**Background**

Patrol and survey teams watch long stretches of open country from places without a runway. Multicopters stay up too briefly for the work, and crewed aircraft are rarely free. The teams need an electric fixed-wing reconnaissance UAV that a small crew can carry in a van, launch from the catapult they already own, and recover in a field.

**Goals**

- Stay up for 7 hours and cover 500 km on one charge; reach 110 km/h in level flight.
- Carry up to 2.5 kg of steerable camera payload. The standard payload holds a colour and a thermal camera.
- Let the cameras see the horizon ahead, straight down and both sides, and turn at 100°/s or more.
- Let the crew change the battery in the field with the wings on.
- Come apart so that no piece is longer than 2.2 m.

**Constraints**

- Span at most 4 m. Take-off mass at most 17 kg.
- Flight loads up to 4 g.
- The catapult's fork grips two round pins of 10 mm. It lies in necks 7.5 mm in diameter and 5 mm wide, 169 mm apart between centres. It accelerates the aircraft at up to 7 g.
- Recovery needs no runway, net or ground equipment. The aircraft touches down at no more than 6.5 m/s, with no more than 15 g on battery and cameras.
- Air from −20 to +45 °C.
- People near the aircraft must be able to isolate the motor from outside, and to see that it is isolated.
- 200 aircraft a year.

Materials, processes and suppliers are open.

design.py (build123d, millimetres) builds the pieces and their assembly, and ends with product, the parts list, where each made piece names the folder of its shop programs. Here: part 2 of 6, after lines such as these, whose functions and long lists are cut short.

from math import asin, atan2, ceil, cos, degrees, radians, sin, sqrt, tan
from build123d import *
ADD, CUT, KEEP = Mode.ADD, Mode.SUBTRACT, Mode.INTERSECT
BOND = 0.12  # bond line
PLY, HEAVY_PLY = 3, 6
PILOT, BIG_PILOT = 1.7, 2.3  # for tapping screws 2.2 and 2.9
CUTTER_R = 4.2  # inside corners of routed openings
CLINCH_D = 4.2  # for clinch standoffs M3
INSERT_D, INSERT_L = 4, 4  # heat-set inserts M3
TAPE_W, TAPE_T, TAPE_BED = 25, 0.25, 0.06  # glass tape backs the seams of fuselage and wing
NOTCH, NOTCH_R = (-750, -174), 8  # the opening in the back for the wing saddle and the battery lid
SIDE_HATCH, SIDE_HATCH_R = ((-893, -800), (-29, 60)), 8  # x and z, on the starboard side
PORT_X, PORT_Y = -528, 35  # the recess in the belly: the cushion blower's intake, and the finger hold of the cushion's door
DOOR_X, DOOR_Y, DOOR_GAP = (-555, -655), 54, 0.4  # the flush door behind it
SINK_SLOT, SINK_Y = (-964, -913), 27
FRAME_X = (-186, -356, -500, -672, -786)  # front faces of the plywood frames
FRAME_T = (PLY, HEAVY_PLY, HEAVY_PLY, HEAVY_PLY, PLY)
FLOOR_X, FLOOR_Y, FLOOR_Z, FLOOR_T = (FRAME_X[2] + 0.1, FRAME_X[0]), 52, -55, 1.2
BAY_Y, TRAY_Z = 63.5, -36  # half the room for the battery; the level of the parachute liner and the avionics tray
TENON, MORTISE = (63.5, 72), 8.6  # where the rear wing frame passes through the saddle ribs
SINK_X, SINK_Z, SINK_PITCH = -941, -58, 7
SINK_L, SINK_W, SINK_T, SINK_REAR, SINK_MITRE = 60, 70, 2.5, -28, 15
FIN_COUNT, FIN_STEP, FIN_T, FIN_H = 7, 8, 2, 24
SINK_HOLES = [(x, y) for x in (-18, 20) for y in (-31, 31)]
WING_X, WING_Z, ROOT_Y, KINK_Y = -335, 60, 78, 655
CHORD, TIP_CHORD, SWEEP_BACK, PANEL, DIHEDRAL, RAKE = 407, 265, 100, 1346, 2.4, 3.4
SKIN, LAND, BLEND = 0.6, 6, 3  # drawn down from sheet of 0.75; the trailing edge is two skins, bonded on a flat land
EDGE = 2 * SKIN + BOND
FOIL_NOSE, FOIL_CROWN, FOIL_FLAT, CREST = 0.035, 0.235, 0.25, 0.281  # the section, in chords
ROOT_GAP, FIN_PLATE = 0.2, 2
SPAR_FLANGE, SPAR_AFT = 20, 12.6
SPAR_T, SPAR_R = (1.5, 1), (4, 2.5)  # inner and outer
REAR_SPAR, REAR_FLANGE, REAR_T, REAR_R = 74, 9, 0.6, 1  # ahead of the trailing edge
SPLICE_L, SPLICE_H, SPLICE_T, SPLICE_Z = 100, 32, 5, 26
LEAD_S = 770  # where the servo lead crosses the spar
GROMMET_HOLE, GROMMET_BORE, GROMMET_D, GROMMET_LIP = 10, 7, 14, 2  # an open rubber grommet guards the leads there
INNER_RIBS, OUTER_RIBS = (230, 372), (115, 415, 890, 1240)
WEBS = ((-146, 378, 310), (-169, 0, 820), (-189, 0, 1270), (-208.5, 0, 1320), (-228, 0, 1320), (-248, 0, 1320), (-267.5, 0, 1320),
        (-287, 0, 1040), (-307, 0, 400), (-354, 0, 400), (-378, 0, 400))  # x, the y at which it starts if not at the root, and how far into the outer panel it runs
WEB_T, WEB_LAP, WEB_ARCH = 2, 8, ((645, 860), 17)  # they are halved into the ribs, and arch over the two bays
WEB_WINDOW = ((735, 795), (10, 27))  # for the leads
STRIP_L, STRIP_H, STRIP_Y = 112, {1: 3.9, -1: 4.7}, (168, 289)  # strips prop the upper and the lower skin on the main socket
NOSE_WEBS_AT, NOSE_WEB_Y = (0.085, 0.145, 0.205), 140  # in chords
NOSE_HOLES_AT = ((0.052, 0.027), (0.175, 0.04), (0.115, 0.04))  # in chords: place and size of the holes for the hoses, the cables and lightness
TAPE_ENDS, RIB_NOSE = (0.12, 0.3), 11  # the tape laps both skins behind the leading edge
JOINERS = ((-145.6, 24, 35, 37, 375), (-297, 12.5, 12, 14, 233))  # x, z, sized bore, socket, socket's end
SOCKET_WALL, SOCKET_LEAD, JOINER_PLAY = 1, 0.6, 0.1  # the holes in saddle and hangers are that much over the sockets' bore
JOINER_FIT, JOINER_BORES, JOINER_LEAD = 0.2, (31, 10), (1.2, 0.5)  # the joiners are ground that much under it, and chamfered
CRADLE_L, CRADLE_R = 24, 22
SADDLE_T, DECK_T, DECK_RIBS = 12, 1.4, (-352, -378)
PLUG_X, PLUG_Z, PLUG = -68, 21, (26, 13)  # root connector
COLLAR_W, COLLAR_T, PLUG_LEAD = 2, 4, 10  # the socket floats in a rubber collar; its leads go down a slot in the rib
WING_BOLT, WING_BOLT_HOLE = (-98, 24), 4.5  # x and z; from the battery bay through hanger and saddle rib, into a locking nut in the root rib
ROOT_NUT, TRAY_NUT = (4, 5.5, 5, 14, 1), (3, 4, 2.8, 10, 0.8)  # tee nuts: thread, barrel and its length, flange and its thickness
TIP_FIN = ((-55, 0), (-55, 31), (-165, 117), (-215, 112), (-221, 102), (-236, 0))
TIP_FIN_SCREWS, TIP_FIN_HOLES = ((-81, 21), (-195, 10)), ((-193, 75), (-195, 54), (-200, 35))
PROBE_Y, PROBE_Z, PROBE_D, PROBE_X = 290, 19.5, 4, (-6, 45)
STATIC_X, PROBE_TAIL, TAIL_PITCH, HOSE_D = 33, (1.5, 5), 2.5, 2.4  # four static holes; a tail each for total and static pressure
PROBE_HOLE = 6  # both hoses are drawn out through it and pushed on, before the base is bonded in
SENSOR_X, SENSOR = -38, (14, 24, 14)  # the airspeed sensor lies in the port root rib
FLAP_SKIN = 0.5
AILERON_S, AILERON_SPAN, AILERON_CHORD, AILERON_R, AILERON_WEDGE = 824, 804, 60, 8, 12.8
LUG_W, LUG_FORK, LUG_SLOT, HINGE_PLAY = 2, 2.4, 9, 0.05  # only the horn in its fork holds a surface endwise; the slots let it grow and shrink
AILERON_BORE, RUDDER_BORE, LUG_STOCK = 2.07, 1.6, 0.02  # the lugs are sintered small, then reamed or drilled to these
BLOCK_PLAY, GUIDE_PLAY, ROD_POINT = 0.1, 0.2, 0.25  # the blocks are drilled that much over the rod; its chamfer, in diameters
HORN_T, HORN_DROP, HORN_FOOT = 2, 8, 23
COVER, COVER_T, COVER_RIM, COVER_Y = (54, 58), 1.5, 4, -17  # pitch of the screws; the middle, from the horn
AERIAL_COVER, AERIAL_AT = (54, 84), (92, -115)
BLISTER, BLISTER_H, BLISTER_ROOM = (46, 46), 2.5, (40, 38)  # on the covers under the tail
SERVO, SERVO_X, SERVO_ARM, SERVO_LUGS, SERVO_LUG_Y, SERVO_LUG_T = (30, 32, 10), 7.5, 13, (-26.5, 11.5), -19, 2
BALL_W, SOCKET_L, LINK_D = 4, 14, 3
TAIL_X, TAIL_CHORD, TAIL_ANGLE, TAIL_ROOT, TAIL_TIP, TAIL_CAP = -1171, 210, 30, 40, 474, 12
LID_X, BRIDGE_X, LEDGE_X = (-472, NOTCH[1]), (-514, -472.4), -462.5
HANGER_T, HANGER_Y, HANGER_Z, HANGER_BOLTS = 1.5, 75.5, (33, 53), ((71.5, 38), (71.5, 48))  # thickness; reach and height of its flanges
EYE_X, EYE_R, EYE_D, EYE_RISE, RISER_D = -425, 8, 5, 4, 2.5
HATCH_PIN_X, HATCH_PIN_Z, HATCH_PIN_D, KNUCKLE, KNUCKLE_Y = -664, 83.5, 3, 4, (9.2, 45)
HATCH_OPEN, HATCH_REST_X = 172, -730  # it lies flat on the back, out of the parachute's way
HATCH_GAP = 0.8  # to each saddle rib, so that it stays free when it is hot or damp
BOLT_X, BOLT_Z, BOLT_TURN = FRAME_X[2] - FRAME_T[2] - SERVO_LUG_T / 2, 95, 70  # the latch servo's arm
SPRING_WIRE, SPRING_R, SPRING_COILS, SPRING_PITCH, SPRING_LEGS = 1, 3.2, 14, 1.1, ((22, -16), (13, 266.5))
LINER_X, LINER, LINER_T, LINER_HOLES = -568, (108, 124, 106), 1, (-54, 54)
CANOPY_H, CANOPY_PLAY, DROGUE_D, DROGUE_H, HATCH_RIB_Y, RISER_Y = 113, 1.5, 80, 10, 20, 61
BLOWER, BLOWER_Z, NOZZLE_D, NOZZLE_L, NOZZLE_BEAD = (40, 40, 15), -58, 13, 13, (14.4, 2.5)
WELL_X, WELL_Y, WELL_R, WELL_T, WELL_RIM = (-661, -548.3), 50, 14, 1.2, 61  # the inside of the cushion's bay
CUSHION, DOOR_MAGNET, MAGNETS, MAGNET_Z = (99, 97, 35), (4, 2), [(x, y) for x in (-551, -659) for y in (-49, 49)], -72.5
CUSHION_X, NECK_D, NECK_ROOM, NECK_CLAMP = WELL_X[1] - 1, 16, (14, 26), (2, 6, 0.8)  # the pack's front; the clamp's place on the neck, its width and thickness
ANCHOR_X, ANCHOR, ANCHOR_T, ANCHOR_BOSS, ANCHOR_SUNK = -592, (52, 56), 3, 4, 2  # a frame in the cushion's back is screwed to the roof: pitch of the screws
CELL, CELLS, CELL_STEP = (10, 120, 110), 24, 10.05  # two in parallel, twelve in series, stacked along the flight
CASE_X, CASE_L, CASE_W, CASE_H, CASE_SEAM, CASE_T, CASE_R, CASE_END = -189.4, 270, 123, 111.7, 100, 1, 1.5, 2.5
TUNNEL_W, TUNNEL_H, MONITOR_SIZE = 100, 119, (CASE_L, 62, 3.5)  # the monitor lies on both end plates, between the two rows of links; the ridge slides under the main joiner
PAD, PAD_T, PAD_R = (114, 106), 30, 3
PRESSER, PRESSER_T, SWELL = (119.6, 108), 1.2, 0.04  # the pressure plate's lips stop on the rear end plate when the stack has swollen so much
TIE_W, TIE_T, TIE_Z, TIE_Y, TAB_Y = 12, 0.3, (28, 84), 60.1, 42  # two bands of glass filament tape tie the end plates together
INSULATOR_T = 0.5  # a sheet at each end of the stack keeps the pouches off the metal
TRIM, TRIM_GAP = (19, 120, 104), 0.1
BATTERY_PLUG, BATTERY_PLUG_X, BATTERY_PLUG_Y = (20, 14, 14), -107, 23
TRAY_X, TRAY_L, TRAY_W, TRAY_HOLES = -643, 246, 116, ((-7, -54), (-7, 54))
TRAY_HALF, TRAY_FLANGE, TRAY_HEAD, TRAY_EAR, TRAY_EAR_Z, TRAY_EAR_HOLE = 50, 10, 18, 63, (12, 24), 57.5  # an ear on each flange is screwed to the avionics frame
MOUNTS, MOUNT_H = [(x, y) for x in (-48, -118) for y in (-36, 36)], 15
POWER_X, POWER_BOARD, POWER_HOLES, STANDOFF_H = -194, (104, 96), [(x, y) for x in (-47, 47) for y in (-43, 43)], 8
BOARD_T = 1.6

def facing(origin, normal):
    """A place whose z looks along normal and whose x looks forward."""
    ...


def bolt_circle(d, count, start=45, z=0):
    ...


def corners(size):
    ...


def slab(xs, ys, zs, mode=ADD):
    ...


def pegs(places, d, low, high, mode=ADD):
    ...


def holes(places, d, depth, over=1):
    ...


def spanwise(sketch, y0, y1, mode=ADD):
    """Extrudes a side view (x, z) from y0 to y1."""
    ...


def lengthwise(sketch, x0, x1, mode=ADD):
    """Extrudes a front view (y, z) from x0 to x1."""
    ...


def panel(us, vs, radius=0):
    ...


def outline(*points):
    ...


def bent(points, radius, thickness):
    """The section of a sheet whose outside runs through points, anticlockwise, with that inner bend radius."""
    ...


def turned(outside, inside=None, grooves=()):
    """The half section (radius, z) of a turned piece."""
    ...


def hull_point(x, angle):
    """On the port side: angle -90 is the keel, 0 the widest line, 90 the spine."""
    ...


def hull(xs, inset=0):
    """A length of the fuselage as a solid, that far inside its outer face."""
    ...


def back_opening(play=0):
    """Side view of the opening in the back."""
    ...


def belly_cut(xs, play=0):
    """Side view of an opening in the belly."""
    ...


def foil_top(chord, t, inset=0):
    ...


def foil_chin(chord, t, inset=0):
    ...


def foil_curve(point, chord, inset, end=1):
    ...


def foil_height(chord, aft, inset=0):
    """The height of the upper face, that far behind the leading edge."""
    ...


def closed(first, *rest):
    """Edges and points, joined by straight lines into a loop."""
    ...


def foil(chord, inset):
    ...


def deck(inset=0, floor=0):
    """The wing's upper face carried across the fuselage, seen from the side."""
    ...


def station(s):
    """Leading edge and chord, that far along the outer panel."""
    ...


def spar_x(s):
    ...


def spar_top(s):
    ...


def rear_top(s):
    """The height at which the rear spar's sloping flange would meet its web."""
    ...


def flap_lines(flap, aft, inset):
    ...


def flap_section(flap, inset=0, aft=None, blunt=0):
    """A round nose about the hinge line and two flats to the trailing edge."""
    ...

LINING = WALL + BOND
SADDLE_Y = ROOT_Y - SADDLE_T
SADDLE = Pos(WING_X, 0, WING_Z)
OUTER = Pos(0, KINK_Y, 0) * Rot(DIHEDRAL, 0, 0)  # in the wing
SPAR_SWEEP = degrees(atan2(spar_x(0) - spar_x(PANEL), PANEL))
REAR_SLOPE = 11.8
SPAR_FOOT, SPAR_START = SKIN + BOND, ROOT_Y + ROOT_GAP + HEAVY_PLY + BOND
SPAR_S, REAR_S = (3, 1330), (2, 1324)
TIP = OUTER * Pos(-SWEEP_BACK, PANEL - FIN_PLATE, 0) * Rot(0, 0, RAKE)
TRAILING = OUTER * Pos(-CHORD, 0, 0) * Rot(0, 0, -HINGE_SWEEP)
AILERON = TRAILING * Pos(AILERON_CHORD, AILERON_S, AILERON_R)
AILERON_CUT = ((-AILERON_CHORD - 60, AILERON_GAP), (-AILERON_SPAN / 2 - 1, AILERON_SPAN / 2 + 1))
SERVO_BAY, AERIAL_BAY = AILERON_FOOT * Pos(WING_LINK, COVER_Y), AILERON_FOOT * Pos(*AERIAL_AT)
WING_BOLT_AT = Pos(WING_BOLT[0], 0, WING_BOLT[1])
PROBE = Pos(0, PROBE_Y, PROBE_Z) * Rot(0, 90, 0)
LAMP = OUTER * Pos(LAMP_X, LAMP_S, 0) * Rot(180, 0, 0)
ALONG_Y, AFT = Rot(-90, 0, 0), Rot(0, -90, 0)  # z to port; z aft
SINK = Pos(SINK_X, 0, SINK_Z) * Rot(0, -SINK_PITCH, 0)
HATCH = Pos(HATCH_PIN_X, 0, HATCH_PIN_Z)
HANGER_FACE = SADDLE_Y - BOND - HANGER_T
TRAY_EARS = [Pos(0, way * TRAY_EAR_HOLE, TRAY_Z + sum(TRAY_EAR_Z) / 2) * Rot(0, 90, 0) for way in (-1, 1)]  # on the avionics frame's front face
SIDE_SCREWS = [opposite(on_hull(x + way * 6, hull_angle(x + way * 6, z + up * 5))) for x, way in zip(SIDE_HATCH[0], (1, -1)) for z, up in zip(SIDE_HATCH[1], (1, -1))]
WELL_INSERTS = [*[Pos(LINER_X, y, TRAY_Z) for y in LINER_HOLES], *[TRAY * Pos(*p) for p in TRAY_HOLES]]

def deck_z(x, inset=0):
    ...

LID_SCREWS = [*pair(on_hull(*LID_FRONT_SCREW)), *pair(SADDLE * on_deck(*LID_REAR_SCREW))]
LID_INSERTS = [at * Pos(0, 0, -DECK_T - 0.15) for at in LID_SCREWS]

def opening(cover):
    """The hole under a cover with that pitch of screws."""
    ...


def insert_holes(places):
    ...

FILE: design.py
def make_hatch_ledge():
    xs, zs = SIDE_HATCH
    reach = (xs[0] - 10, xs[1] + 10)
    with BuildPart() as ledge:
        spanwise(panel((xs[0] - 5, xs[1] + 5), (zs[0] - 5, zs[1] + 4), SIDE_HATCH_R + 4), -100, -43)
        spanwise(panel((xs[0] + 5, xs[1] - 5), (zs[0] + 5, zs[1] - 5), 16), -100, -30, CUT)
        add(hull(reach, LINING + 3.4), mode=CUT)
        pegs(SIDE_SCREWS, 6, -7.2, 0)
        add(hull(reach, LINING), mode=KEEP)
        holes(SIDE_SCREWS, PILOT, 8)
    return ledge.part


def make_cushion_port():
    """A recessed frame with the slot through which the blower breathes."""
    with BuildPart() as port:
        slab((-19, 19), (-PORT_Y - 5, PORT_Y + 5), (-90, -74.5))
        add(Pos(-PORT_X, 0, 0) * hull((PORT_X - 25, PORT_X + 25), LINING), mode=KEEP)
        extrude(Pos(0, 0, -90) * panel((-13.5, 13.5), (-PORT_Y - 0.5, PORT_Y + 0.5), 2), 14.5, mode=CUT)
        extrude(Pos(0, 0, -90) * panel((-3, 12), (-PORT_Y + 3, PORT_Y - 3), 2), 20, mode=CUT)
    return port.part


MAGNET_PLACES = [Pos(x, y, MAGNET_Z) for x, y in MAGNETS]
BLOWER_AT = Pos(WELL_X[1] + WELL_T + 0.1, 0, BLOWER_Z) * Rot(180, 0, 0)
ANCHOR_AT = Pos(ANCHOR_X, 0, TRAY_Z - ANCHOR_BOSS)  # the frame's upper face
ANCHOR_HOLES = [Pos(*p) for p in corners(ANCHOR)]
ANCHOR_SCREWS = [ANCHOR_AT * at * Pos(0, 0, ANCHOR_BOSS - ANCHOR_SUNK) for at in ANCHOR_HOLES]
NECK = Pos(CUSHION_X, 0, BLOWER_Z) * AFT


def make_cushion_bay():
    """A well that is open below over its whole size. Its rim is the door's seat; its roof carries the parachute liner and the avionics tray."""
    xs = (FRAME_X[3] + 0.1, WELL_X[1] + WELL_T)
    with BuildPart() as bay:
        slab(xs, (-WELL_RIM, WELL_RIM), (-90, -60))
        add(hull((xs[0] - 4, xs[1] + 4), LINING + WELL_T), mode=CUT)
        slab(xs, (-TRAY_W / 2 - 1, TRAY_W / 2 + 1), (TRAY_Z - WELL_T, TRAY_Z))
        extrude(Pos(0, 0, TRAY_Z) * panel((WELL_X[0] - WELL_T, xs[1]), (-WELL_Y - WELL_T, WELL_Y + WELL_T), WELL_R + WELL_T), -60)
        pegs(MAGNET_PLACES, 7.6, -10, 4)
        pegs(WELL_INSERTS, INSERT_D + 4, -INSERT_L - 2, 0)
        add(hull((xs[0] - 4, xs[1] + 4), LINING), mode=KEEP)
        extrude(Pos(0, 0, TRAY_Z - WELL_T) * panel(WELL_X, (-WELL_Y, WELL_Y), WELL_R), -60, mode=CUT)
        pegs(MAGNET_PLACES, 8, -10, 0, CUT)
        pegs(MAGNET_PLACES, DOOR_MAGNET[0] + 0.1, -1, DOOR_MAGNET[1] + 0.05, CUT)
        pegs([BLOWER_AT * AFT], NOZZLE_BEAD[0] + 0.4, -1, NOZZLE_L, CUT)
        pegs(ANCHOR_SCREWS, 11, ANCHOR_SUNK - ANCHOR_BOSS, ANCHOR_SUNK)
        pegs(ANCHOR_SCREWS, 6.4, 0, ANCHOR_SUNK + 1, CUT)
        holes(ANCHOR_SCREWS, 3.4, ANCHOR_BOSS)
        insert_holes(WELL_INSERTS)
    return bay.part


def make_cushion_anchor():
    """Bonded into a pocket in the cushion's back; it takes the pull of the unfolding bag, so that the neck takes none."""
    with BuildPart() as anchor:
        extrude(panel(*[(-v / 2 - 5, v / 2 + 5) for v in ANCHOR], 5), -ANCHOR_T)
        extrude(panel(*[(1 - v / 2, v / 2 - 1) for v in ANCHOR], 12), -ANCHOR_T, mode=CUT)
        holes(ANCHOR_HOLES, 3, ANCHOR_T + 1)
    return anchor.part


def make_cushion_door():
    """Four magnets hold it with 16 N; the swelling cushion pushes it off with twice that, and it stays on a lanyard"""
    reach, lip = (DOOR_X[1] - 20, PORT_X), PORT_X - 13.2
    with BuildPart() as door:
        spanwise(belly_cut(DOOR_X, DOOR_GAP), DOOR_GAP - DOOR_Y, DOOR_Y - DOOR_GAP)
        slab((lip - 4, lip + 2.5), (-22, 22), (-90, -76.7))
        add(hull(reach, LINING - 0.05), mode=CUT)
        slab((lip, lip + 2.5), (-22, 22), (-79, -76.7))  # the pull tab is bonded on this lip
        pegs(MAGNET_PLACES, 6.4, -8, -0.05)
        add(hull(reach), mode=KEEP)
        holes(MAGNET_PLACES, DOOR_MAGNET[0] + 0.1, DOOR_MAGNET[1] + 0.05)
    return door.part


def make_sink_well():
    reach, here = (SINK_X - 60, SINK_X + 60), SINK.inverse()
    with BuildPart() as well:
        slab((-47, 44), (-SINK_W / 2 - 1, SINK_W / 2 + 1), (-40, 0))
        add(here * hull(reach, LINING + 1.2), mode=CUT)
        slab((-SINK_L / 2 - 3, SINK_L / 2 + 3), (-SINK_Y - 1.5, SINK_Y + 1.5), (-40, 0))
        pegs([Pos(*p) for p in SINK_HOLES], 6.5, -40, 0)
        add(here * hull(reach, LINING), mode=KEEP)
        slab((-SINK_L / 2 + 1.5, SINK_L / 2 + 0.5), (-SINK_Y + 0.5, SINK_Y - 0.5), (-41, 1), CUT)
        slab((-SINK_L / 2 - 4, 0), (-22, 22), (-7, -1.8), CUT)  # air goes on from the fins through three windows, down the boom, to the motor
        slab((-13, 15), (-SINK_Y - 2, SINK_Y + 2), (-9.5, -1.5), CUT)
        holes([Pos(*p) for p in SINK_HOLES], PILOT, 5)
    return well.part


def sink_outline():
    fins = [(FIN_STEP * (k - FIN_COUNT // 2) + y * FIN_T / 2, z) for k in range(FIN_COUNT) for y, z in ((-1, 0), (-1, -FIN_H), (1, -FIN_H), (1, 0))]
    return [(-SINK_W / 2, 0), *fins, (SINK_W / 2, 0), (SINK_W / 2, SINK_T), (-SINK_W / 2, SINK_T)]


def make_heat_sink():
    rear, slope = SINK_REAR, tan(radians(SINK_MITRE))
    with BuildPart() as sink:
        lengthwise(outline(*sink_outline()), -SINK_L, SINK_L / 2)
        spanwise(outline((rear - 5 * slope, 5), (rear + 30 * slope, -30), (-70, -30), (-70, 5)), -50, 50, CUT)
        holes([Pos(*p, SINK_T) for p in SINK_HOLES], 2.5, SINK_T + 0.5)
    return sink.part


# ---------------------------------------------------------------- wing saddle and parachute bay
def plug_window(play=0.1):
    return panel((PLUG_X - PLUG[0] / 2 - play, PLUG_X + PLUG[0] / 2 + play), (PLUG_Z - PLUG[1] / 2 - play, PLUG_Z + PLUG[1] / 2 + play))


SADDLE_HOLES = [(Pos(x, SADDLE_T / 2, z) * ALONG_Y, d) for (x, z, *_), d in zip((*JOINERS, WING_BOLT), (JOINERS[0][2] + JOINER_PLAY, JOINERS[1][3] + 0.15, WING_BOLT_HOLE))]


def make_saddle_rib():
    with BuildPart() as rib:
        spanwise(deck(), -SADDLE_T / 2, SADDLE_T / 2)
        for at, d in SADDLE_HOLES:
            holes([at], d, SADDLE_T + 1)
        x = FRAME_X[3] - WING_X
        spanwise(panel((x + 0.1 - MORTISE, x + 0.1), (TENON[0] - WING_Z - 0.1, TENON[1] - WING_Z + 0.1)), -SADDLE_T, SADDLE_T, CUT)
        spanwise(plug_window(COLLAR_W + 0.1), -SADDLE_T, SADDLE_T, CUT)
        slab((PLUG_X - PLUG_LEAD / 2, PLUG_X + PLUG_LEAD / 2), (-SADDLE_T, SADDLE_T), (-1, PLUG_Z), CUT)
        spanwise(panel((-262, -182), (11, 25), 6.5), -SADDLE_T, SADDLE_T, CUT)
    return rib.part


def make_root_collar():
    with BuildPart() as collar:
        spanwise(plug_window(COLLAR_W), -COLLAR_T / 2, COLLAR_T / 2)
        spanwise(plug_window(0), -COLLAR_T, COLLAR_T, CUT)
    return collar.part


def make_wing_hanger(side=1):
    """Lies against the saddle rib and takes the main joiner, the wing bolt and a front riser; its two flanges are bolted to the front and the middle frame."""
    front, rear, (low, high) = FRAME_X[1] - FRAME_T[1], FRAME_X[2], HANGER_Z
    x, z, d = JOINERS[0][:3]
    eye, bend = (EYE_X, deck_z(EYE_X) + EYE_RISE), 2 * HANGER_T + 2
    with BuildSketch() as view:
        add(Pos(WING_X, WING_Z) * deck(0, -WING_Z))
        add(outline((front, 130), (front, WING_Z), (front - bend, WING_Z - 2), (front - bend, low), (front - 18, low), (front - 40, high), (rear + 52, high), (rear + 24, low),
                    (rear + bend, low), (rear + bend, WING_Z - 2), (rear, WING_Z), (BRIDGE_X[0], WING_Z), (BRIDGE_X[0], 130)), mode=KEEP)
        with Locations(eye):
            Circle(EYE_R)
        add(outline((EYE_X - 2 * EYE_R, eye[1] - 6), (EYE_X + 2 * EYE_R, eye[1] - 7), (EYE_X + 0.7 * EYE_R, eye[1] + 0.6 * EYE_R), (EYE_X - 0.7 * EYE_R, eye[1] + 0.6 * EYE_R)))
        with Locations(eye):
            Circle(EYE_D / 2, mode=CUT)
        with Locations((WING_X + x, WING_Z + z)):
            Circle((d + JOINER_PLAY) / 2, mode=CUT)
        with Locations((WING_X + WING_BOLT[0], WING_Z + WING_BOLT[1])):
            Circle(WING_BOLT_HOLE / 2, mode=CUT)
    with BuildPart() as hanger:
        spanwise(view.sketch, HANGER_FACE, HANGER_FACE + HANGER_T)
        for points in (((front - bend - 1, HANGER_FACE), (front, HANGER_FACE), (front, HANGER_Y)), ((rear, HANGER_Y), (rear, HANGER_FACE), (rear + bend + 1, HANGER_FACE))):
            extrude(Pos(0, 0, low) * bent(points, HANGER_T, HANGER_T), high - low, dir=(0, 0, 1))
        pegs([Pos(0, y, z) * AFT for y, z in HANGER_BOLTS], 3.1, -front - 1, -rear + 1, CUT)
        if side < 0:
            mirror(about=Plane.XZ, mode=Mode.REPLACE)
    return hanger.part


def saddle_fairing(xs):
    """The shell that fills an end of the opening in the back, where the fuselage runs into the wing."""
    reach, here = (xs[0] - 6, xs[1] + 6), SADDLE.inverse()
    with BuildPart() as fairing:
        add(here * hull(reach))
        spanwise(deck(0, -5), -SADDLE_Y, SADDLE_Y)
        add(here * hull(reach, DECK_T), mode=CUT)
        spanwise(deck(DECK_T, -10), -SADDLE_Y - 1, SADDLE_Y + 1, CUT)
        spanwise(Pos(-WING_X, -WING_Z) * back_opening(0.22), -100, 100, KEEP)
        slab([x - WING_X for x in xs], (-100, 100), (-20, 60), KEEP)
        for way in (-1, 1):
            slab((foil_top(CHORD, 0.985).X - 0.1, 0.1), (way * (SADDLE_Y - 0.1), way * 100), (-1, 60), CUT)
    return fairing.part


def deck_band(xs, outer, inner):
    """Side view of what lies between two depths under the deck."""
    with BuildSketch() as band:
        add(deck(outer))
        add(deck(inner, -6), mode=CUT)
        add(panel([x - WING_X for x in xs], (0, 60)), mode=KEEP)
    return band.sketch


def deck_rib(x, thick=3):
    with BuildPart() as rib:
        add(SADDLE.inverse() * hull((WING_X + x - 9, WING_X + x + 9), DECK_T / 2))
        spanwise(deck(DECK_T / 2, -5), -SADDLE_Y, SADDLE_Y)
        slab((x - thick / 2, x + thick / 2), (1 - SADDLE_Y, SADDLE_Y - 1), (0.1, 60), KEEP)
    return rib.part


def spring_seat():
    """In the hatch's axes: the face under which the spring's leg lies."""
    root, tip = spring_legs()[0]
    along = (tip - root).normalized()
    return [tip + along * k + Vector(-along.Z, 0, along.X) * (SPRING_WIRE / 2) for k in (-2.5, 2)]


def make_saddle_tail():
    """Carries the hatch's fixed knuckles on a web that is bonded to the rear wing frame, and the rest on which the open hatch lies."""
    pin, edge = SADDLE.inverse() * HATCH, -KNUCKLE - 0.5
    back = FRAME_X[3] - HATCH_PIN_X + BOND
    with BuildPart() as rest:
        pegs([Pos(HATCH_REST_X - WING_X, 0, hull_point(HATCH_REST_X, 90).Z - WING_Z)], 14, -1.2, 15)
        with BuildPart(mode=Mode.PRIVATE) as flap:
            spanwise(deck(), -SADDLE_Y, SADDLE_Y)
        add(pin * Rot(0, -HATCH_OPEN, 0) * pin.inverse() * flap.part, mode=CUT)
    with BuildPart() as tail:
        add(saddle_fairing((NOTCH[0], HATCH_PIN_X + edge)))
        for x in DECK_RIBS:
            add(deck_rib(x))
        add(rest.part)
        flat = Pos(HATCH_PIN_X - WING_X, HATCH_PIN_Z - WING_Z)
        spanwise(flat * panel((back, edge), (-19, -5)), 0.4 - SADDLE_Y, SADDLE_Y - 0.4)
        for way in (-1, 1):
            ys = sorted((way * (KNUCKLE_Y[1] + 0.3), way * (SADDLE_Y - 0.4)))
            pegs([pin * ALONG_Y], 2 * KNUCKLE, *ys)
            spanwise(flat * outline((0, 0), (-3.5, 0), (back, -5.5), (back, -12), (edge, -12), (1, -3.5)), *ys)
        pegs([pin * ALONG_Y], HATCH_PIN_D + 0.15, -100, 100, CUT)
    return tail.part


def deck_panel(xs, half):
    """A lid in the wing's upper face between the saddle ribs, with a rim down each side."""
    with BuildPart() as lid:
        spanwise(deck_band(xs, 0, 5), -half, half)
        spanwise(deck(DECK_T, -5), 1.6 - half, half - 1.6, CUT)
    return lid.part


def make_battery_lid():
    """Comes off upward with the wings on, after four screws."""
    half, front = HANGER_FACE - 0.3, FRAME_X[1] - FRAME_T[1] + 0.4
    with BuildPart() as lid:
        add(saddle_fairing(LID_X))
        for way in (-1, 1):
            slab((LID_X[0] - WING_X - 1, front - WING_X), (way * half, way * 100), (-1, 60), CUT)
            spanwise(deck_band((LEDGE_X + 1, front - 4), DECK_T / 2, 6), *sorted((way * (half - 2), way * (half - 0.4))))
        holes([SADDLE.inverse() * at for at in LID_SCREWS], 3.4, 3)
    return lid.part


def make_saddle_bridge():
    """Covers the main joiner and the latch servo; the battery lid is screwed to its ledge."""
    half, inserts = HANGER_FACE - BOND, [SADDLE.inverse() * at for at in LID_INSERTS[2:]]
    with BuildPart() as bridge:
        add(deck_panel(BRIDGE_X, half))
        spanwise(deck_band((BRIDGE_X[1] - 4, LEDGE_X), DECK_T + 0.1, 4.5), -half, half)
        spanwise(deck_band((BRIDGE_X[1] - 4, BRIDGE_X[1]), DECK_T / 2, 3), 0.8 - half, half - 0.8)
        pegs(inserts, INSERT_D + 4, -INSERT_L - 1.8, -0.5)
        insert_holes(inserts)
    return bridge.part


DROGUE_Z = TRAY_Z + LINER_T + CANOPY_H


def make_parachute_hatch():
    """Hinged above the deck, so that it swings right over."""
    here, flat = HATCH.inverse() * SADDLE, Pos(WING_X - HATCH_PIN_X, WING_Z - HATCH_PIN_Z)
    edge, post, ledge = KNUCKLE + 0.5, BOLT_X - HATCH_PIN_X - SERVO_ARM - 4, BOLT_Z - HATCH_PIN_Z - 2.1
    skin = lambda x, inset=DECK_T / 2: deck_z(HATCH_PIN_X + x, inset) - HATCH_PIN_Z
    near, far = spring_seat()
    with BuildSketch() as under:
        add(deck(5, -6))
        add(panel((-CHORD, 0), (-6, DROGUE_Z + DROGUE_H - WING_Z)), mode=KEEP)
    with BuildSketch() as rib:  # its straight edge holds the pilot chute down
        add(deck(DECK_T / 2))
        add(under.sketch, mode=CUT)
        add(panel((HATCH_PIN_X - WING_X + edge, HATCH_PIN_X - WING_X + post), (0, 60)), mode=KEEP)
    with BuildPart() as hatch:
        add(here * deck_panel((HATCH_PIN_X + edge, BRIDGE_X[0] - 0.6), SADDLE_Y - HATCH_GAP))
        for way in (-1, 1):
            spanwise(flat * rib.sketch, way * HATCH_RIB_Y - 0.8, way * HATCH_RIB_Y + 0.8)
            ys = sorted(way * y for y in KNUCKLE_Y)
            pegs([ALONG_Y], 2 * KNUCKLE, *ys)
            spanwise(outline((0.8, KNUCKLE - 0.2), (18, skin(18)), (edge + 1, skin(edge + 1)), (1, 0.5 - KNUCKLE)), *ys)
            slab((post - 4, post + 20), (way * RISER_Y - RISER_D / 2 - 0.5, way * RISER_Y + RISER_D / 2 + 0.5), (0, 40), CUT)  # a front riser comes out here
        slab((post - 3, post), (-HATCH_RIB_Y, HATCH_RIB_Y), (ledge - 3, skin(post - 3, 0.5)))
        slab((post - 3, post + 7), (-6, 6), (ledge - 3, ledge))  # the keeper under the servo's arm
        spanwise(outline((near.X, near.Z), (far.X, far.Z), (far.X + 4, skin(far.X + 4)), (near.X, skin(near.X))), near.Y - 3, near.Y + 3)
        slab((0, near.X), (near.Y - 1, near.Y + 1), (-10, 10), CUT)
        pegs([ALONG_Y], HATCH_PIN_D + 0.4, -100, 100, CUT)
    return hatch.part


def make_rod(d, length, wall=0):
    with BuildPart() as rod:
        pegs([ALONG_Y], d, -length / 2, length / 2)
        if wall:
            pegs([ALONG_Y], d - 2 * wall, -length, length, CUT)
    return rod.part


def make_hatch_pin():
    return make_rod(HATCH_PIN_D, 2 * SADDLE_Y - 1)


def spring_legs():
    """Where each leg leaves the coil, and its tip."""
    legs = []
    for (long, angle), way in zip(SPRING_LEGS, (1, -1)):
        along = Vector(cos(radians(angle)), 0, sin(radians(angle)))
        root = Vector(-along.Z, 0, along.X) * (way * SPRING_R) + Vector(0, way * SPRING_COILS * SPRING_PITCH / 2, 0)
        legs.append((root, root + along * long))
    return legs


def make_hatch_spring():
    half = (SPRING_COILS * SPRING_PITCH + SPRING_WIRE) / 2
    with BuildPart() as spring:
        pegs([ALONG_Y], 2 * SPRING_R + SPRING_WIRE + 0.04, -half - 0.02, half + 0.02)
        pegs([ALONG_Y], 2 * SPRING_R - SPRING_WIRE - 0.04, -half - 1, half + 1, CUT)
        for root, tip in spring_legs():
            pegs([facing(root, tip - root)], SPRING_WIRE, 0, (tip - root).length)
    return spring.part


def open_box(long, wide, high, thick, radius):
    """A floor with four walls bent up; the corners stay open."""
    with BuildPart() as box:
        u = lambda size: bent([(-size / 2, high), (-size / 2, 0), (size / 2, 0), (size / 2, high)], radius, thick)
        spanwise(u(long), radius + thick + 0.5 - wide / 2, wide / 2 - radius - thick - 0.5)
        lengthwise(u(wide), radius + thick + 0.5 - long / 2, long / 2 - radius - thick - 0.5)
    return box.part


def make_parachute_liner():
    with BuildPart() as liner:
        add(open_box(*LINER, LINER_T, 2))
        holes([Pos(0, y, LINER_T) for y in LINER_HOLES], 3.4, 2)
    return liner.part


# ---------------------------------------------------------------- battery and avionics
def case_corners():
    half = [(CASE_W / 2, 0), (CASE_W / 2, CASE_H), (TUNNEL_W / 2, TUNNEL_H)]
    return [*[(-y, z) for y, z in half[::-1]], *half]


def make_battery_case():
    """A trough. The stack is laid in it when it is banded, linked and wired, and the end plates are bonded."""
    with BuildPart() as case:
        lengthwise(bent([(-CASE_W / 2, CASE_SEAM), *case_corners()[2:4], (CASE_W / 2, CASE_SEAM)], CASE_R, CASE_T), -CASE_L, 0)
    return case.part


def make_battery_cover():
    """Has a ridge for the monitor; it is bonded on last, to the end plates and the trough's edges."""
    points, seam = case_corners(), CASE_SEAM + 0.1
    with BuildPart() as cover:
        lengthwise(bent([(CASE_W / 2, seam), *points[4:], *points[:2], (-CASE_W / 2, seam)], CASE_R, CASE_T), -CASE_L, 0)
        with Locations(*[(BATTERY_PLUG_X, way * BATTERY_PLUG_Y, TUNNEL_H) for way in (-1, 1)]):
            Box(BATTERY_PLUG[0] + 0.6, BATTERY_PLUG[1] + 0.6, 2 * CASE_T + 1, mode=CUT)
    return cover.part

MONITOR_Z = TUNNEL_H - CASE_T - 0.1 - MONITOR_SIZE[2]
STACK_START = -CASE_END - INSULATOR_T
STACK_END = STACK_START - CELLS * CELL_STEP - INSULATOR_T


def make_battery_cap():
    """An end plate of the compression frame, notched for the bands and the monitor; two holes vent the pack."""
    with BuildSketch() as view:
        add(outline(*case_corners()))
        offset(amount=-CASE_T - BOND, kind=Kind.INTERSECTION)
        fillet(view.vertices(), CASE_R)
        add(panel((-MONITOR_SIZE[1] / 2 - 0.2, MONITOR_SIZE[1] / 2 + 0.2), (MONITOR_Z - 0.05, TUNNEL_H)), mode=CUT)
        for way in (-1, 1):
            for z in TIE_Z:
                add(panel(sorted((way * (TIE_Y - 0.05), way * CASE_W)), (z - TIE_W / 2 - 0.2, z + TIE_W / 2 + 0.2)), mode=CUT)
        with Locations(*[(way * TAB_Y, CASE_H + 1.5) for way in (-1, 1)]):
            Circle(2, mode=CUT)
    with BuildPart() as cap:
        lengthwise(view.sketch, -CASE_END, 0)
    return cap.part


def make_stack_insulator():
    with BuildPart() as sheet:
        lengthwise(panel((-CELL[1] / 2, CELL[1] / 2), (0, CELL[2]), PAD_R), -INSULATOR_T, 0)
    return sheet.part


def make_pressure_plate():
    """Lies behind the stack, with the pad between its lips."""
    half, lip = PRESSER[0] / 2, CASE_END - CASE_L - STACK_END + SWELL * CELLS * CELL[0]
    with BuildPart() as plate:
        extrude(bent([(lip, -half), (0, -half), (0, half), (lip, half)], PRESSER_T, PRESSER_T), PRESSER[1] / 2, both=True)
    return plate.part


def make_battery_lining():
    """A compression pad behind the pressure plate, as it sits squeezed: it keeps the stack pressed, and gives as the cells swell."""
    with BuildPart() as pad:
        lengthwise(panel((-PAD[0] / 2, PAD[0] / 2), (-PAD[1] / 2, PAD[1] / 2), PAD_R), -0.3, STACK_END - PRESSER_T - CASE_END + CASE_L)
    return pad.part


def make_trim_block():
    """Two fill the bay behind the battery and take the catapult's thrust; each one put in front of it moves the balance 7.5 aft, for a heavier turret."""
    thick, wide, high = TRIM
    with BuildPart() as block:
        lengthwise(panel((-wide / 2, wide / 2), (0, high), 8), -thick, 0)
        lengthwise(panel((24 - wide / 2, wide / 2 - 24), (20, high + 20), 8), -thick, 0, CUT)
    return block.part


def make_avionics_tray():
    """A channel. Its head is screwed to the cushion bay, and an ear on each flange to the avionics frame."""
    frame, start, flat = FRAME_X[4] - TRAY_X, -TRAY_HEAD - 2, TRAY_HALF - 2 * FLOOR_T
    inner = TRAY_HALF - FLOOR_T
    with BuildPart() as tray:
        lengthwise(bent([(-TRAY_HALF, TRAY_FLANGE), (-TRAY_HALF, 0), (TRAY_HALF, 0), (TRAY_HALF, TRAY_FLANGE)], FLOOR_T, FLOOR_T), -TRAY_L, start)
        extrude(panel((-TRAY_HEAD, 0), (-TRAY_W / 2, TRAY_W / 2), 4), FLOOR_T)
        slab((start, -TRAY_HEAD), (-flat, flat), (0, FLOOR_T))
        for way in (-1, 1):
            spanwise(outline((frame + 4, TRAY_FLANGE), (frame + 4, TRAY_EAR_Z[1]), (frame + 14, TRAY_EAR_Z[1]), (frame + 28, TRAY_FLANGE)), *sorted((way * inner, way * TRAY_HALF)))
            ear = [(frame, way * TRAY_EAR), (frame, way * inner), (frame + 4, way * inner)][::way]
            extrude(Pos(0, 0, TRAY_EAR_Z[0]) * bent(ear, FLOOR_T, FLOOR_T), TRAY_EAR_Z[1] - TRAY_EAR_Z[0], dir=(0, 0, 1))
        for xs, half in (((POWER_X - 42, POWER_X + 42), 34), ((-132, -12), 26)):
            extrude(panel(xs, (-half, half), 10), FLOOR_T, mode=CUT)
        holes([Pos(*p, FLOOR_T) for p in (*TRAY_HOLES, *MOUNTS)], 3.4, 2)
        holes([Pos(frame + FLOOR_T, 0, -TRAY_Z) * at for at in TRAY_EARS], 3.4, 2)
        holes([Pos(POWER_X + x, y, FLOOR_T) for x, y in POWER_HOLES], CLINCH_D, 2)
    return tray.part


MOUNTS_X = sum(x for x, _ in MOUNTS) / len(MOUNTS)


def make_autopilot_plate():
    with BuildPart() as plate:
        extrude(panel((-42, 42), (-43, 43), 6), FLOOR_T)
        holes([Pos(x - MOUNTS_X, y, FLOOR_T) for x, y in MOUNTS], 3.4, 2)
    return plate.part


def make_power_board():
    with BuildPart() as board:
        extrude(panel(*[(-v / 2, v / 2) for v in POWER_BOARD]), BOARD_T)
        holes([Pos(*p, BOARD_T) for p in POWER_HOLES], 3.2, 2)
    return board.part


# ---------------------------------------------------------------- wing
def wing_loft(section, root=ROOT_Y + ROOT_GAP, tip=PANEL):
    """section(chord) is a wire in the side view; it is carried from the root over the kink to the tip."""
    places = ((Pos(0, root, 0), CHORD), (Pos(0, KINK_Y, 0), CHORD), (OUTER * Pos(station(tip)[0], tip, 0), station(tip)[1]))
    return Solid.make_loft([at * Plane.XZ.location * section(chord) for at, chord in places], ruled=True)


def wing_inside(inset):
    return wing_loft(lambda chord: foil(chord, inset).outer_wire())


def trim_skin():
    add(TIP * Solid.make_box(600, 100, 200, Plane((-500, -0.1, -100))), mode=CUT)
    extrude(AILERON * Pos(0, 0, -30) * panel(*AILERON_CUT, CUTTER_R), 60, mode=CUT)


def cover_screws(cover):
    return [Pos(x, y, -COVER_T) * Rot(180, 0, 0) for x, y in corners(cover)]


def upper_curves(chord, inset):
    """From the nose over the crest, and blended into the land."""
    curve = foil_curve(foil_top, chord, inset, sqrt(1 - BLEND / chord))
    return curve, Edge.make_spline([curve @ 1, Vector(-chord - BLEND, EDGE - inset)], tangents=[curve % 1, Vector(-1, 0)])


def make_upper_skin(side=1):
    def section(chord):
        inside = [edge.reversed() for edge in upper_curves(chord, SKIN)[::-1]]
        return Wire(closed(*upper_curves(chord, 0), (-chord - LAND, EDGE), (-chord - LAND, EDGE - SKIN), *inside))
    with BuildPart() as skin:
        add(wing_loft(section))
        trim_skin()
        if side > 0:
            holes([PROBE], PROBE_HOLE, 5)
        else:
            mirror(about=Plane.XZ, mode=Mode.REPLACE)
    return skin.part


def make_lower_skin(side=1):
    with BuildPart() as skin:
        add(wing_loft(lambda chord: Wire(closed(foil_curve(foil_chin, chord, 0), (-chord - LAND, 0), (-chord - LAND, SKIN), foil_curve(foil_chin, chord, SKIN).reversed()))))
        trim_skin()
        for at, cover in ((SERVO_BAY, COVER), (AERIAL_BAY, AERIAL_COVER)):
            extrude(at * opening(cover), 2, both=True, mode=CUT)
            holes([at * screw for screw in cover_screws(cover)], 2.5, 4)
        if side > 0:
            holes([LAMP], 4, 2)
        else:
            mirror(about=Plane.XZ, mode=Mode.REPLACE)
    return skin.part


def channel(length, top, flange, thick, radius, slope=0, taper=0):
    """A bent channel along y: its web's back on x = 0, its flanges forward. top is the height at y = 0; both flanges close in by taper."""
    def bar(inset):
        with BuildPart() as solid:
            slab((inset, flange + inset), (0, length), (-100, 100))
            for way, lean in ((1, slope), (-1, 0)):
                normal = Vector(-tan(radians(lean)), taper / length, way).normalized()
                split(bisect_by=Plane(Vector(0, 0, way * top / 2) - normal * inset, z_dir=normal), keep=Keep.BOTTOM)
            fillet([e for e in solid.edges() if e.length > 0.9 * length and e.center().X < inset + 0.1], radius + thick - inset)
        return solid.part
    with BuildPart() as spar:
        add(bar(0))
        add(bar(thick), mode=CUT)
    return spar.part


INNER_SPAR_H, INNER_SPAR_L = spar_top(0) - SPAR_FOOT, KINK_Y - 2 - SPAR_START
INNER_SPAR = Pos(spar_x(0), SPAR_START + INNER_SPAR_L / 2, SPAR_FOOT + INNER_SPAR_H / 2)
OUTER_SPAR_H, OUTER_SPAR_L = [spar_top(s) - SPAR_FOOT for s in SPAR_S], (SPAR_S[1] - SPAR_S[0]) / cos(radians(SPAR_SWEEP))
SPAR_TAPER = (OUTER_SPAR_H[0] - OUTER_SPAR_H[1]) / 2
OUTER_SPAR = (OUTER * Pos(spar_x(SPAR_S[0]), SPAR_S[0], SPAR_FOOT + OUTER_SPAR_H[0] / 2) * Rot(0, 0, SPAR_SWEEP) * Rot(-degrees(asin(SPAR_TAPER / OUTER_SPAR_L)), 0, 0))
REAR_H = [rear_top(s) - SPAR_FOOT for s in (0, PANEL)]
INNER_REAR = Pos(REAR_SPAR - CHORD, SPAR_START + INNER_SPAR_L / 2, SPAR_FOOT + REAR_H[0] / 2)
OUTER_REAR = TRAILING * Pos(REAR_SPAR, REAR_S[0] + 2, SPAR_FOOT + REAR_H[0] / 2) * Rot(-degrees(asin((REAR_H[0] - REAR_H[1]) / 2 / PANEL)), 0, 0)
SPLICE = OUTER * Pos(spar_x(0) - BOND, 0, SPLICE_Z)
SPAR_LEAD = Pos(0, LEAD_S, 0) * AFT


def make_inner_spar():
    with BuildPart() as spar:
        add(Pos(0, -INNER_SPAR_L / 2, 0) * channel(INNER_SPAR_L, INNER_SPAR_H, SPAR_FLANGE, SPAR_T[0], SPAR_R[0]))
    return spar.part


def make_outer_spar():
    with BuildPart() as spar:
        add(channel(OUTER_SPAR_L, OUTER_SPAR_H[0], SPAR_FLANGE, SPAR_T[1], SPAR_R[1], taper=SPAR_TAPER))
        holes([SPAR_LEAD], GROMMET_HOLE, 2)
    return spar.part


def make_spar_grommet():
    rim, edge = -0.4 * GROMMET_LIP, -0.2 * GROMMET_LIP
    low, high = -SPAR_T[1] - GROMMET_LIP, GROMMET_LIP
    with BuildPart() as grommet:
        spun(((GROMMET_D, low, rim), (GROMMET_D, high, rim)), ((GROMMET_BORE, low, edge), (GROMMET_BORE, high, edge)), [(GROMMET_HOLE, -SPAR_T[1], 0)])
    return grommet.part


def make_spar_splice():
    """Bonded behind the webs, across the kink."""
    with BuildPart() as splice:
        extrude(bent([(0, -SPLICE_L), (0, 0), (-SPLICE_L * sin(radians(SPAR_SWEEP)), SPLICE_L * cos(radians(SPAR_SWEEP)))], 3 * SPLICE_T, SPLICE_T), SPLICE_H / 2, both=True)
    return splice.part


def make_inner_rear_spar():
    with BuildPart() as spar:
        add(Pos(0, -INNER_SPAR_L / 2, 0) * channel(INNER_SPAR_L, REAR_H[0], REAR_FLANGE, REAR_T, REAR_R, REAR_SLOPE))
    return spar.part


def make_outer_rear_spar(side=1):
    with BuildPart() as spar:
        add(channel(REAR_S[1] - REAR_S[0], REAR_H[0], REAR_FLANGE, REAR_T, REAR_R, REAR_SLOPE, (REAR_H[0] - REAR_H[1]) / 2))
        if side < 0:
            mirror(about=Plane.XZ, mode=Mode.REPLACE)
    return spar.part


def rib_sizes(s):
    """Chord, and the back of the front spar from the leading edge; s = 0 for the inner panel."""
    lead, chord = station(s)
    return chord, spar_x(s) - lead


def lap_z(s, aft):
    """Where a web and a rib are halved into each other."""
    return foil_height(station(s)[1], aft) - WEB_LAP


def nose_hole(s, number):
    """x from the leading edge, height and diameter of the hole for the hoses (0), the cables (1) or lightness (2)."""
    chord = station(s)[1]
    aft, d = (chord * v for v in NOSE_HOLES_AT[number])
    return -aft, foil_height(chord, aft) * 0.48, d


def make_nose_rib(s=0):
    chord, web = rib_sizes(s)
    thick, top = SPAR_T[s > 0], spar_top(s)
    face, lip, low, high = web + thick + 0.18, web + SPAR_FLANGE + 0.5, SPAR_FOOT + thick + 0.2, top - thick - 0.2
    with BuildSketch() as view:
        add(foil(chord, SKIN + 0.16))
        add(outline((-RIB_NOSE, -5), (lip, -5), (lip, low), (face + 3, low), (face, low + 3), (face, high - 3), (face + 3, high), (lip, high), (lip, 60), (-RIB_NOSE, 60)), mode=KEEP)
        for x, z, d in (nose_hole(s, k) for k in range(s > 0, 3)):
            with Locations((x, z)):
                Circle(d / 2, mode=CUT)
        for aft in (share * chord for share in NOSE_WEBS_AT):
            add(panel((-aft - WEB_T / 2 - 0.2, -aft + WEB_T / 2 + 0.2), (lap_z(s, aft) - 0.2, 60)), mode=CUT)
    with BuildPart() as rib:
        spanwise(view.sketch, -PLY / 2, PLY / 2)
    return rib.part


def rib_notches(places):
    """Cuts a web from below, for the rib at each place and up to each height. For a rib that leans the notch widens, so that the web goes straight down."""
    for at, high in places:
        top = at * Pos(0, 0, high)
        with Locations(top * Pos(0, 0, -30), Pos(top.position) * Pos(0, 0, -30)):
            Box(4 * WEB_T, PLY + 0.4, 60, mode=CUT)


def make_wing_web(number):
    """Runs straight out and over the kink; no panel of skin is left wider than 23."""
    x, start, end = WEBS[number]
    ribs = [*[(Pos(0, y, 0), 0) for y in INNER_RIBS if y > start], *[(OUTER * Pos(0, s, 0), s) for s in OUTER_RIBS if s < end]]
    outer = Pos(KINK_Y, 0) * Rot(0, 0, DIHEDRAL)
    with BuildPart() as web:
        slab((-WEB_T / 2, WEB_T / 2), (start or SPAR_START, KINK_Y + end), (-5, 150))
        add(Pos(-x, 0, 0) * wing_inside(SKIN + BOND), mode=KEEP)
        extrude(web.faces().filter_by(Axis.X).sort_by(Axis.X)[0], WEB_T, dir=(1, 0, 0), mode=Mode.REPLACE)
        if x > REAR_SPAR - CHORD:
            rib_notches([(at, lap_z(s, station(s)[0] - x)) for at, s in ribs])
        if abs(x - SERVO_BAY.position.X) < COVER[0] / 2 + 10:
            lengthwise(outer * panel(WEB_ARCH[0], (-20, WEB_ARCH[1]), 10), -WEB_T, WEB_T, CUT)
        elif x > SERVO_BAY.position.X and end > LEAD_S:
            lengthwise(outer * panel(*WEB_WINDOW, 8), -WEB_T, WEB_T, CUT)
    return web.part


def make_socket_strip(way):
    with BuildPart() as strip:
        lengthwise(panel((-STRIP_L / 2, STRIP_L / 2), (-STRIP_H[way] / 2, STRIP_H[way] / 2)), -WEB_T / 2, WEB_T / 2)
    return strip.part


NOSE_WEB_SWEEPS = [degrees(atan2(SWEEP_BACK - share * (CHORD - TIP_CHORD), PANEL)) for share in NOSE_WEBS_AT]
NOSE_WEBS = [(Pos(-share * CHORD, 0, 0), OUTER * Pos(-share * CHORD, 0, 0) * Rot(0, 0, sweep)) for share, sweep in zip(NOSE_WEBS_AT, NOSE_WEB_SWEEPS)]


def make_nose_web(number, outer):
    share, stretch = NOSE_WEBS_AT[number], 1 / cos(radians(NOSE_WEB_SWEEPS[number]))
    ends = [(s * stretch, s) for s in (SPAR_S[0], SPAR_S[1] - 10)] if outer else [(NOSE_WEB_Y, 0), (KINK_Y - 2, 0)]
    ribs = [(s * stretch, s) for s in OUTER_RIBS] if outer else [(y, 0) for y in INNER_RIBS]
    edges = []
    for y, s in ends:
        chord = station(s)[1]
        aft = share * chord - WEB_T / 2
        edges.append([(y, foil_chin(chord, sqrt(aft / (FOIL_FLAT * chord)), SKIN + BOND).Y), (y, foil_height(chord, aft, SKIN + BOND))])
    with BuildPart() as web:
        lengthwise(outline(*edges[0], *edges[1][::-1]), -WEB_T / 2, WEB_T / 2)
        rib_notches([(Pos(0, y, 0), lap_z(s, share * station(s)[1])) for y, s in ribs])
        if outer and share > NOSE_HOLES_AT[1][0]:
            lengthwise(panel(*WEB_WINDOW, 8), -WEB_T, WEB_T, CUT)
    return web.part


def make_nose_tape(side=1):
    """As it is laid: bonded into the lower skin first, it is the lip on which the upper skin closes."""
    def section(chord):
        (top, top_in), (chin, chin_in) = ([foil_curve(point, chord, SKIN + TAPE_BED + more, end) for more in (0, TAPE_T)] for point, end in zip((foil_top, foil_chin), TAPE_ENDS))
        return Wire(closed(top, top_in.reversed(), chin_in, chin.reversed()))
    with BuildPart() as tape:
        add(wing_loft(section, SPAR_START + 0.2, SPAR_S[1]))
        if side > 0:
            holes([PROBE], PROBE_HOLE, 5)
        else:
            mirror(about=Plane.XZ, mode=Mode.REPLACE)
    return tape.part


def socket_holes(y0, y1):
    for x, z, _, d, _ in JOINERS:
        pegs([Pos(x, 0, z) * ALONG_Y], d + 0.15, y0, y1, CUT)


def make_main_rib(s=0):
    chord, web = rib_sizes(s)
    face, lip = REAR_SPAR - chord + REAR_T + 0.22, REAR_SPAR - chord + REAR_FLANGE + 0.6
    low, high = SPAR_FOOT + REAR_T + 1.2, rear_top(s) - REAR_T - 1.2
    front = web - 0.18
    with BuildSketch() as view:
        add(foil(chord, SKIN + 0.15))
        add(outline((front, -5), (front, 60), (lip, 60), (lip, high), (face, high), (face, low), (lip, low), (lip, -5)), mode=KEEP)
        webs = [x - station(s)[0] for x, start, end in WEBS if end > s and x > REAR_SPAR - CHORD and (s or not start)]
        for x in webs:
            add(panel((x - WEB_T / 2 - 0.1, x + WEB_T / 2 + 0.1), (lap_z(s, -x) - 0.2, 60)), mode=CUT)
        posts = [front, *webs, lip] if s else webs[:-1]
        for fore, aft in zip(posts, posts[1:]):
            top = foil_height(chord, -aft - 5) - 6.5
            if fore - aft > 18 and top > 14:
                add(panel((aft + 5, fore - 5), (7, top), 3), mode=CUT)
    with BuildPart() as rib:
        spanwise(view.sketch, -PLY / 2, PLY / 2)
        if not s:
            socket_holes(-PLY, PLY)
    return rib.part


def make_root_rib():
    with BuildPart() as rib:
        spanwise(foil(CHORD, SKIN + 0.14), -HEAVY_PLY / 2, HEAVY_PLY / 2)
        socket_holes(-HEAVY_PLY, HEAVY_PLY)
        spanwise(plug_window(), -HEAVY_PLY, HEAVY_PLY, CUT)
        pegs([WING_BOLT_AT * ALONG_Y], ROOT_NUT[1] + 0.1, -HEAVY_PLY, HEAVY_PLY, CUT)
        spanwise(Pos(SENSOR_X, PROBE_Z) * panel(*[(-v / 2 - 0.1, v / 2 + 0.1) for v in SENSOR[::2]]), -HEAVY_PLY, HEAVY_PLY, CUT)
    return rib.part


TIP_RIB = TIP * Pos(0, -HEAVY_PLY / 2, 0)
FIN_PILOTS = [Pos(x, HEAVY_PLY / 2, z) * ALONG_Y for x, z in TIP_FIN_SCREWS]
ROD_PASS = TIP.inverse() * AILERON * Pos(0, PANEL - AILERON_S - 20, 0)


def make_tip_rib():
    with BuildPart() as rib:
        slab((-TIP_CHORD - 10, 10), (0, HEAVY_PLY / 2), (-5, 50))
        add(TIP_RIB.inverse() * wing_inside(SKIN + 0.14), mode=KEEP)
        extrude(rib.faces().filter_by(Axis.Y).sort_by(Axis.Y)[-1], HEAVY_PLY, dir=(0, -1, 0), mode=Mode.REPLACE)
        holes(FIN_PILOTS, BIG_PILOT, HEAVY_PLY + 1)
        holes([Pos(ROD_PASS.position.X, HEAVY_PLY / 2, AILERON_R) * ALONG_Y], 6, HEAVY_PLY + 1)  # the aileron's hinge rod is pushed in here
    return rib.part


def make_tip_fin():
    with BuildSketch() as view:
        add(outline(*TIP_FIN))
        fillet(view.vertices().filter_by(lambda v: v.Y > 20), 5)
    with BuildPart() as fin:
        spanwise(view.sketch, -FIN_PLATE / 2, FIN_PLATE / 2)
        pegs([Pos(x, 0, z) * ALONG_Y for x, z in (*TIP_FIN_SCREWS, *TIP_FIN_HOLES)], 3.2, -FIN_PLATE, FIN_PLATE, CUT)
    return fin.part


def sized_tube(number, length):
    """Its bore is reamed or honed, chamfered at both mouths and hard anodised, which also keeps the carbon off the metal."""
    bore, d = JOINERS[number][2:4]
    with BuildPart() as tube:
        revolve(ALONG_Y * turned(((d, -length / 2), (d, length / 2)), ((bore, -length / 2, SOCKET_LEAD), (bore, length / 2, SOCKET_LEAD))), Axis.Y)
    return tube.part


def make_socket(number):
    return sized_tube(number, JOINERS[number][4] - ROOT_Y - ROOT_GAP)


def make_joiner(number):
    d, half = JOINERS[number][2] - JOINER_FIT, JOINERS[number][4] - PLY - 0.25
    with BuildPart() as joiner:
        revolve(ALONG_Y * turned([(d, z, JOINER_LEAD[number]) for z in (-half, half)], [(JOINER_BORES[number], z) for z in (-half, half)]), Axis.Y)
    return joiner.part


def make_joiner_sleeve():
    """Bonded through both saddle ribs. The rear risers are tied round it, and stay so when the joiner is drawn."""
    return sized_tube(1, 2 * ROOT_Y - 0.4)


def make_socket_cradle():
    """Leads the joiner's force from an end of its socket into the spar's web."""
    x, _, _, d, _ = JOINERS[0]
    with BuildPart() as cradle:
        pegs([ALONG_Y], 2 * CRADLE_R, -CRADLE_L / 2, CRADLE_L / 2)
        slab((0, CRADLE_R), (-CRADLE_L / 2, CRADLE_L / 2), (-CRADLE_R, CRADLE_R))
        slab((spar_x(0) - x - BOND, 30), (-CRADLE_L, CRADLE_L), (-30, 30), CUT)
        slab((0, 30), (-CRADLE_L, CRADLE_L), (-7, 7), CUT)
        pegs([ALONG_Y], d + 0.2, -CRADLE_L, CRADLE_L, CUT)
    return cradle.part


def make_socket_stop(number):
    return make_rod(JOINERS[number][3] - 2 * SOCKET_WALL - 0.15, PLY)


def make_bay_frame(cover=COVER, thick=2.2):
    with BuildPart() as frame:
        extrude(panel(*[(-v / 2 - 5, v / 2 + 5) for v in cover], 5), thick)
        pegs([Pos(*p) for p in corners(cover)], 6, 0, 5.5)
        extrude(opening(cover), 6, mode=CUT)
        holes([Pos(*p, 6) for p in corners(cover)], PILOT, 7)
    return frame.part


def cover_plate(cover):
    extrude(panel(*[(-v / 2 - COVER_RIM, v / 2 + COVER_RIM) for v in cover], COVER_RIM), -COVER_T)
    holes(cover_screws(cover), 2.5, 3)


SERVO_AT = Pos(SERVO_X, HORN_T / 2 - COVER_Y, SERVO[2] / 2)  # on the cover
SERVO_PLUG, SERVO_PLUG_AT = (20, 4, 8), Pos(0, -21.5, 0.1)  # the servo's lead parts here
SERVO_SCREWS = [SERVO_AT * Pos(x, SERVO_LUG_Y, SERVO_LUG_T / 2) for x in SERVO_LUGS]


def make_servo_cover(hand=1, blister=0):
    """Carries the servo; a fairing, open behind, covers its arm."""
    rod, rear, deep = HORN_T / 2 + BALL_W / 2 - COVER_Y, -COVER[0] / 2 - COVER_RIM, HORN_DROP + 4
    with BuildPart() as fairing:
        lengthwise(panel((rod - 6, rod + 6), (-deep - 1, 10), 4), rear, -rear)
        spanwise(outline((rear, -1), (rear, -deep - 2), (SERVO_X + 8, -deep - 2), (-rear - 1, -1)), 0, 40, KEEP)
    with BuildPart() as room:
        lengthwise(panel((rod - 5, rod + 5), (-deep, 10), 3), rear - 1, -rear)
        spanwise(outline((rear - 1, 1), (rear - 1, -deep - 1), (SERVO_X + 7.5, -deep - 1), (-rear - 3.5, -2), (-rear - 3.5, 1)), 0, 40, KEEP)
    with BuildPart() as cover:
        cover_plate(COVER)
        if blister:
            extrude(panel(*[(-v / 2, v / 2) for v in BLISTER], 4), -COVER_T - blister)
            chamfer(cover.edges().group_by(Axis.Z)[0], 2)
            extrude(panel(*[(-v / 2, v / 2) for v in BLISTER_ROOM], 2), -blister, mode=CUT)
        add(fairing.part)
        add(room.part, mode=CUT)
        pegs(SERVO_SCREWS, 5.5, -(SERVO[2] + SERVO_LUG_T) / 2 - blister, -SERVO_LUG_T)
        holes(SERVO_SCREWS, PILOT, 7)
        if hand < 0:
            mirror(about=Plane.XZ, mode=Mode.REPLACE)
    return cover.part


def make_aerial_cover():
    with BuildPart() as cover:
        cover_plate(AERIAL_COVER)
    return cover.part


def make_probe_base():
    with BuildPart() as base:
        with Locations((0, 0, 2)):
            Cone(6.5, 3, 14)
        add(PROBE.inverse() * wing_inside(-BOND), mode=CUT)
        pegs([Location()], PROBE_HOLE - 0.2, -5, 2)
        holes([Pos(0, 0, 10)], PROBE_D + 0.2, 20)
    return base.part


def make_probe():
    """A pitot-static probe along z: the total pressure comes down its middle, the static pressure down the ring round it."""
    (rear, tip), (tail, reach) = PROBE_X, PROBE_TAIL
    tails = [Pos(way * TAIL_PITCH / 2, 0, rear) for way in (-1, 1)]
    with BuildPart() as probe:
        spun(((PROBE_D + 0.1, rear), (PROBE_D + 0.1, 0), (PROBE_D, 0), (PROBE_D, tip, -1.3)))
        pegs(tails, tail, -reach, 0)
        revolve(Plane.XZ * panel((1, PROBE_D / 2 - 0.4), (rear + 4, STATIC_X + 1)), Axis.Z, mode=CUT)
        pegs([Location()], 1.2, rear + 1, tip, CUT)
        slab((-TAIL_PITCH / 2, 0), (-0.3, 0.3), (rear + 1, rear + 1.8), CUT)
        for at, deep in zip(tails, (2, 5)):
            pegs([at], 0.8, -reach, deep, CUT)
        holes([at * Rot(0, 90, 0) for at in bolt_circle(PROBE_D, 4, z=STATIC_X)], 0.6, 0.7)
    return probe.part


SENSOR_PORTS = [Pos(3, SENSOR[1] / 2, SENSOR[2] / 2 + way * TAIL_PITCH) * ALONG_Y for way in (1, -1)]  # total, static


def make_airspeed_sensor():
    with BuildPart() as sensor:
        add(make_unit(*SENSOR))
        pegs(SENSOR_PORTS, PROBE_TAIL[0], 0, PROBE_TAIL[1])
        pegs(SENSOR_PORTS, 0.8, -2, PROBE_TAIL[1], CUT)
    return sensor.part


# ---------------------------------------------------------------- ailerons, ruddervators and tail
def flap_skin(flap, ys, hinges):
    with BuildPart() as skin:
        spanwise(flap_section(flap), *ys)
        spanwise(flap_section(flap, FLAP_SKIN, flap[1] + 0.2), *ys, CUT)
        for y in hinges:
            slab((-0.3 * flap[0], 20), (y - LUG_SLOT / 2, y + LUG_SLOT / 2), (-20, 20), CUT)
    return skin.part


def horn_slot(tab, y, zs):
    slab((-tab[0] - 0.5, 0), (y - HORN_T / 2 - 0.1, y + HORN_T / 2 + 0.1), zs, CUT)


def rod_way(rod, guide, reach):
    """Cuts the way of the hinge rod either side of the lug: a coned mouth, the drilled bore, a funnel, and the seat of a guide tube."""
    bore, seat, floor = rod + BLOCK_PLAY - LUG_STOCK, guide[0] + GUIDE_PLAY, reach - guide[2]
    cone = (seat - bore) / 2
    half = [(1.5 * rod, LUG_SLOT / 2), (bore, LUG_SLOT / 2 + rod / 4), (bore, floor - cone), (seat, floor), (seat, reach + 2 * TAIL_CAP)]
    revolve(ALONG_Y * turned([*[(d, -y) for d, y in half[::-1]], *half]), Axis.Y, mode=CUT)


def flap_block(flap, ys, rod, guide, eye):
    """Takes the hinge rod either side of a lug at y = 0."""
    with BuildPart() as block:
        spanwise(flap_section(flap, FLAP_SKIN + BOND, flap[1] * 0.68, 0.12 * flap[0]), *ys)
        slab((-eye - 0.6, 20), (-LUG_SLOT / 2, LUG_SLOT / 2), (-20, 20), CUT)
        rod_way(rod, guide, -ys[0])
    return block.part


def make_guide_tube(guide, between):
    return make_rod(guide[0], between + 2 * guide[2], (guide[0] - guide[1]) / 2)


def hinge_rod(d, length):
    with BuildPart() as rod:
        pegs([ALONG_Y], d, -length / 2, length / 2)
        chamfer(rod.edges().filter_by(GeomType.CIRCLE), ROD_POINT * d)
    return rod.part


def core_outline(flap):
    front, rear = 0.7 * flap[0], 0.82 * flap[1]
    return [(-x, flap_lines(flap, x, FLAP_SKIN + 0.08)[k]) for x, k in ((front, 0), (front, 1), (rear, 1), (rear, 0))]


def flap_core(flap, length):
    with BuildPart() as core:
        spanwise(outline(*core_outline(flap)), -length / 2, length / 2)
    return core.part
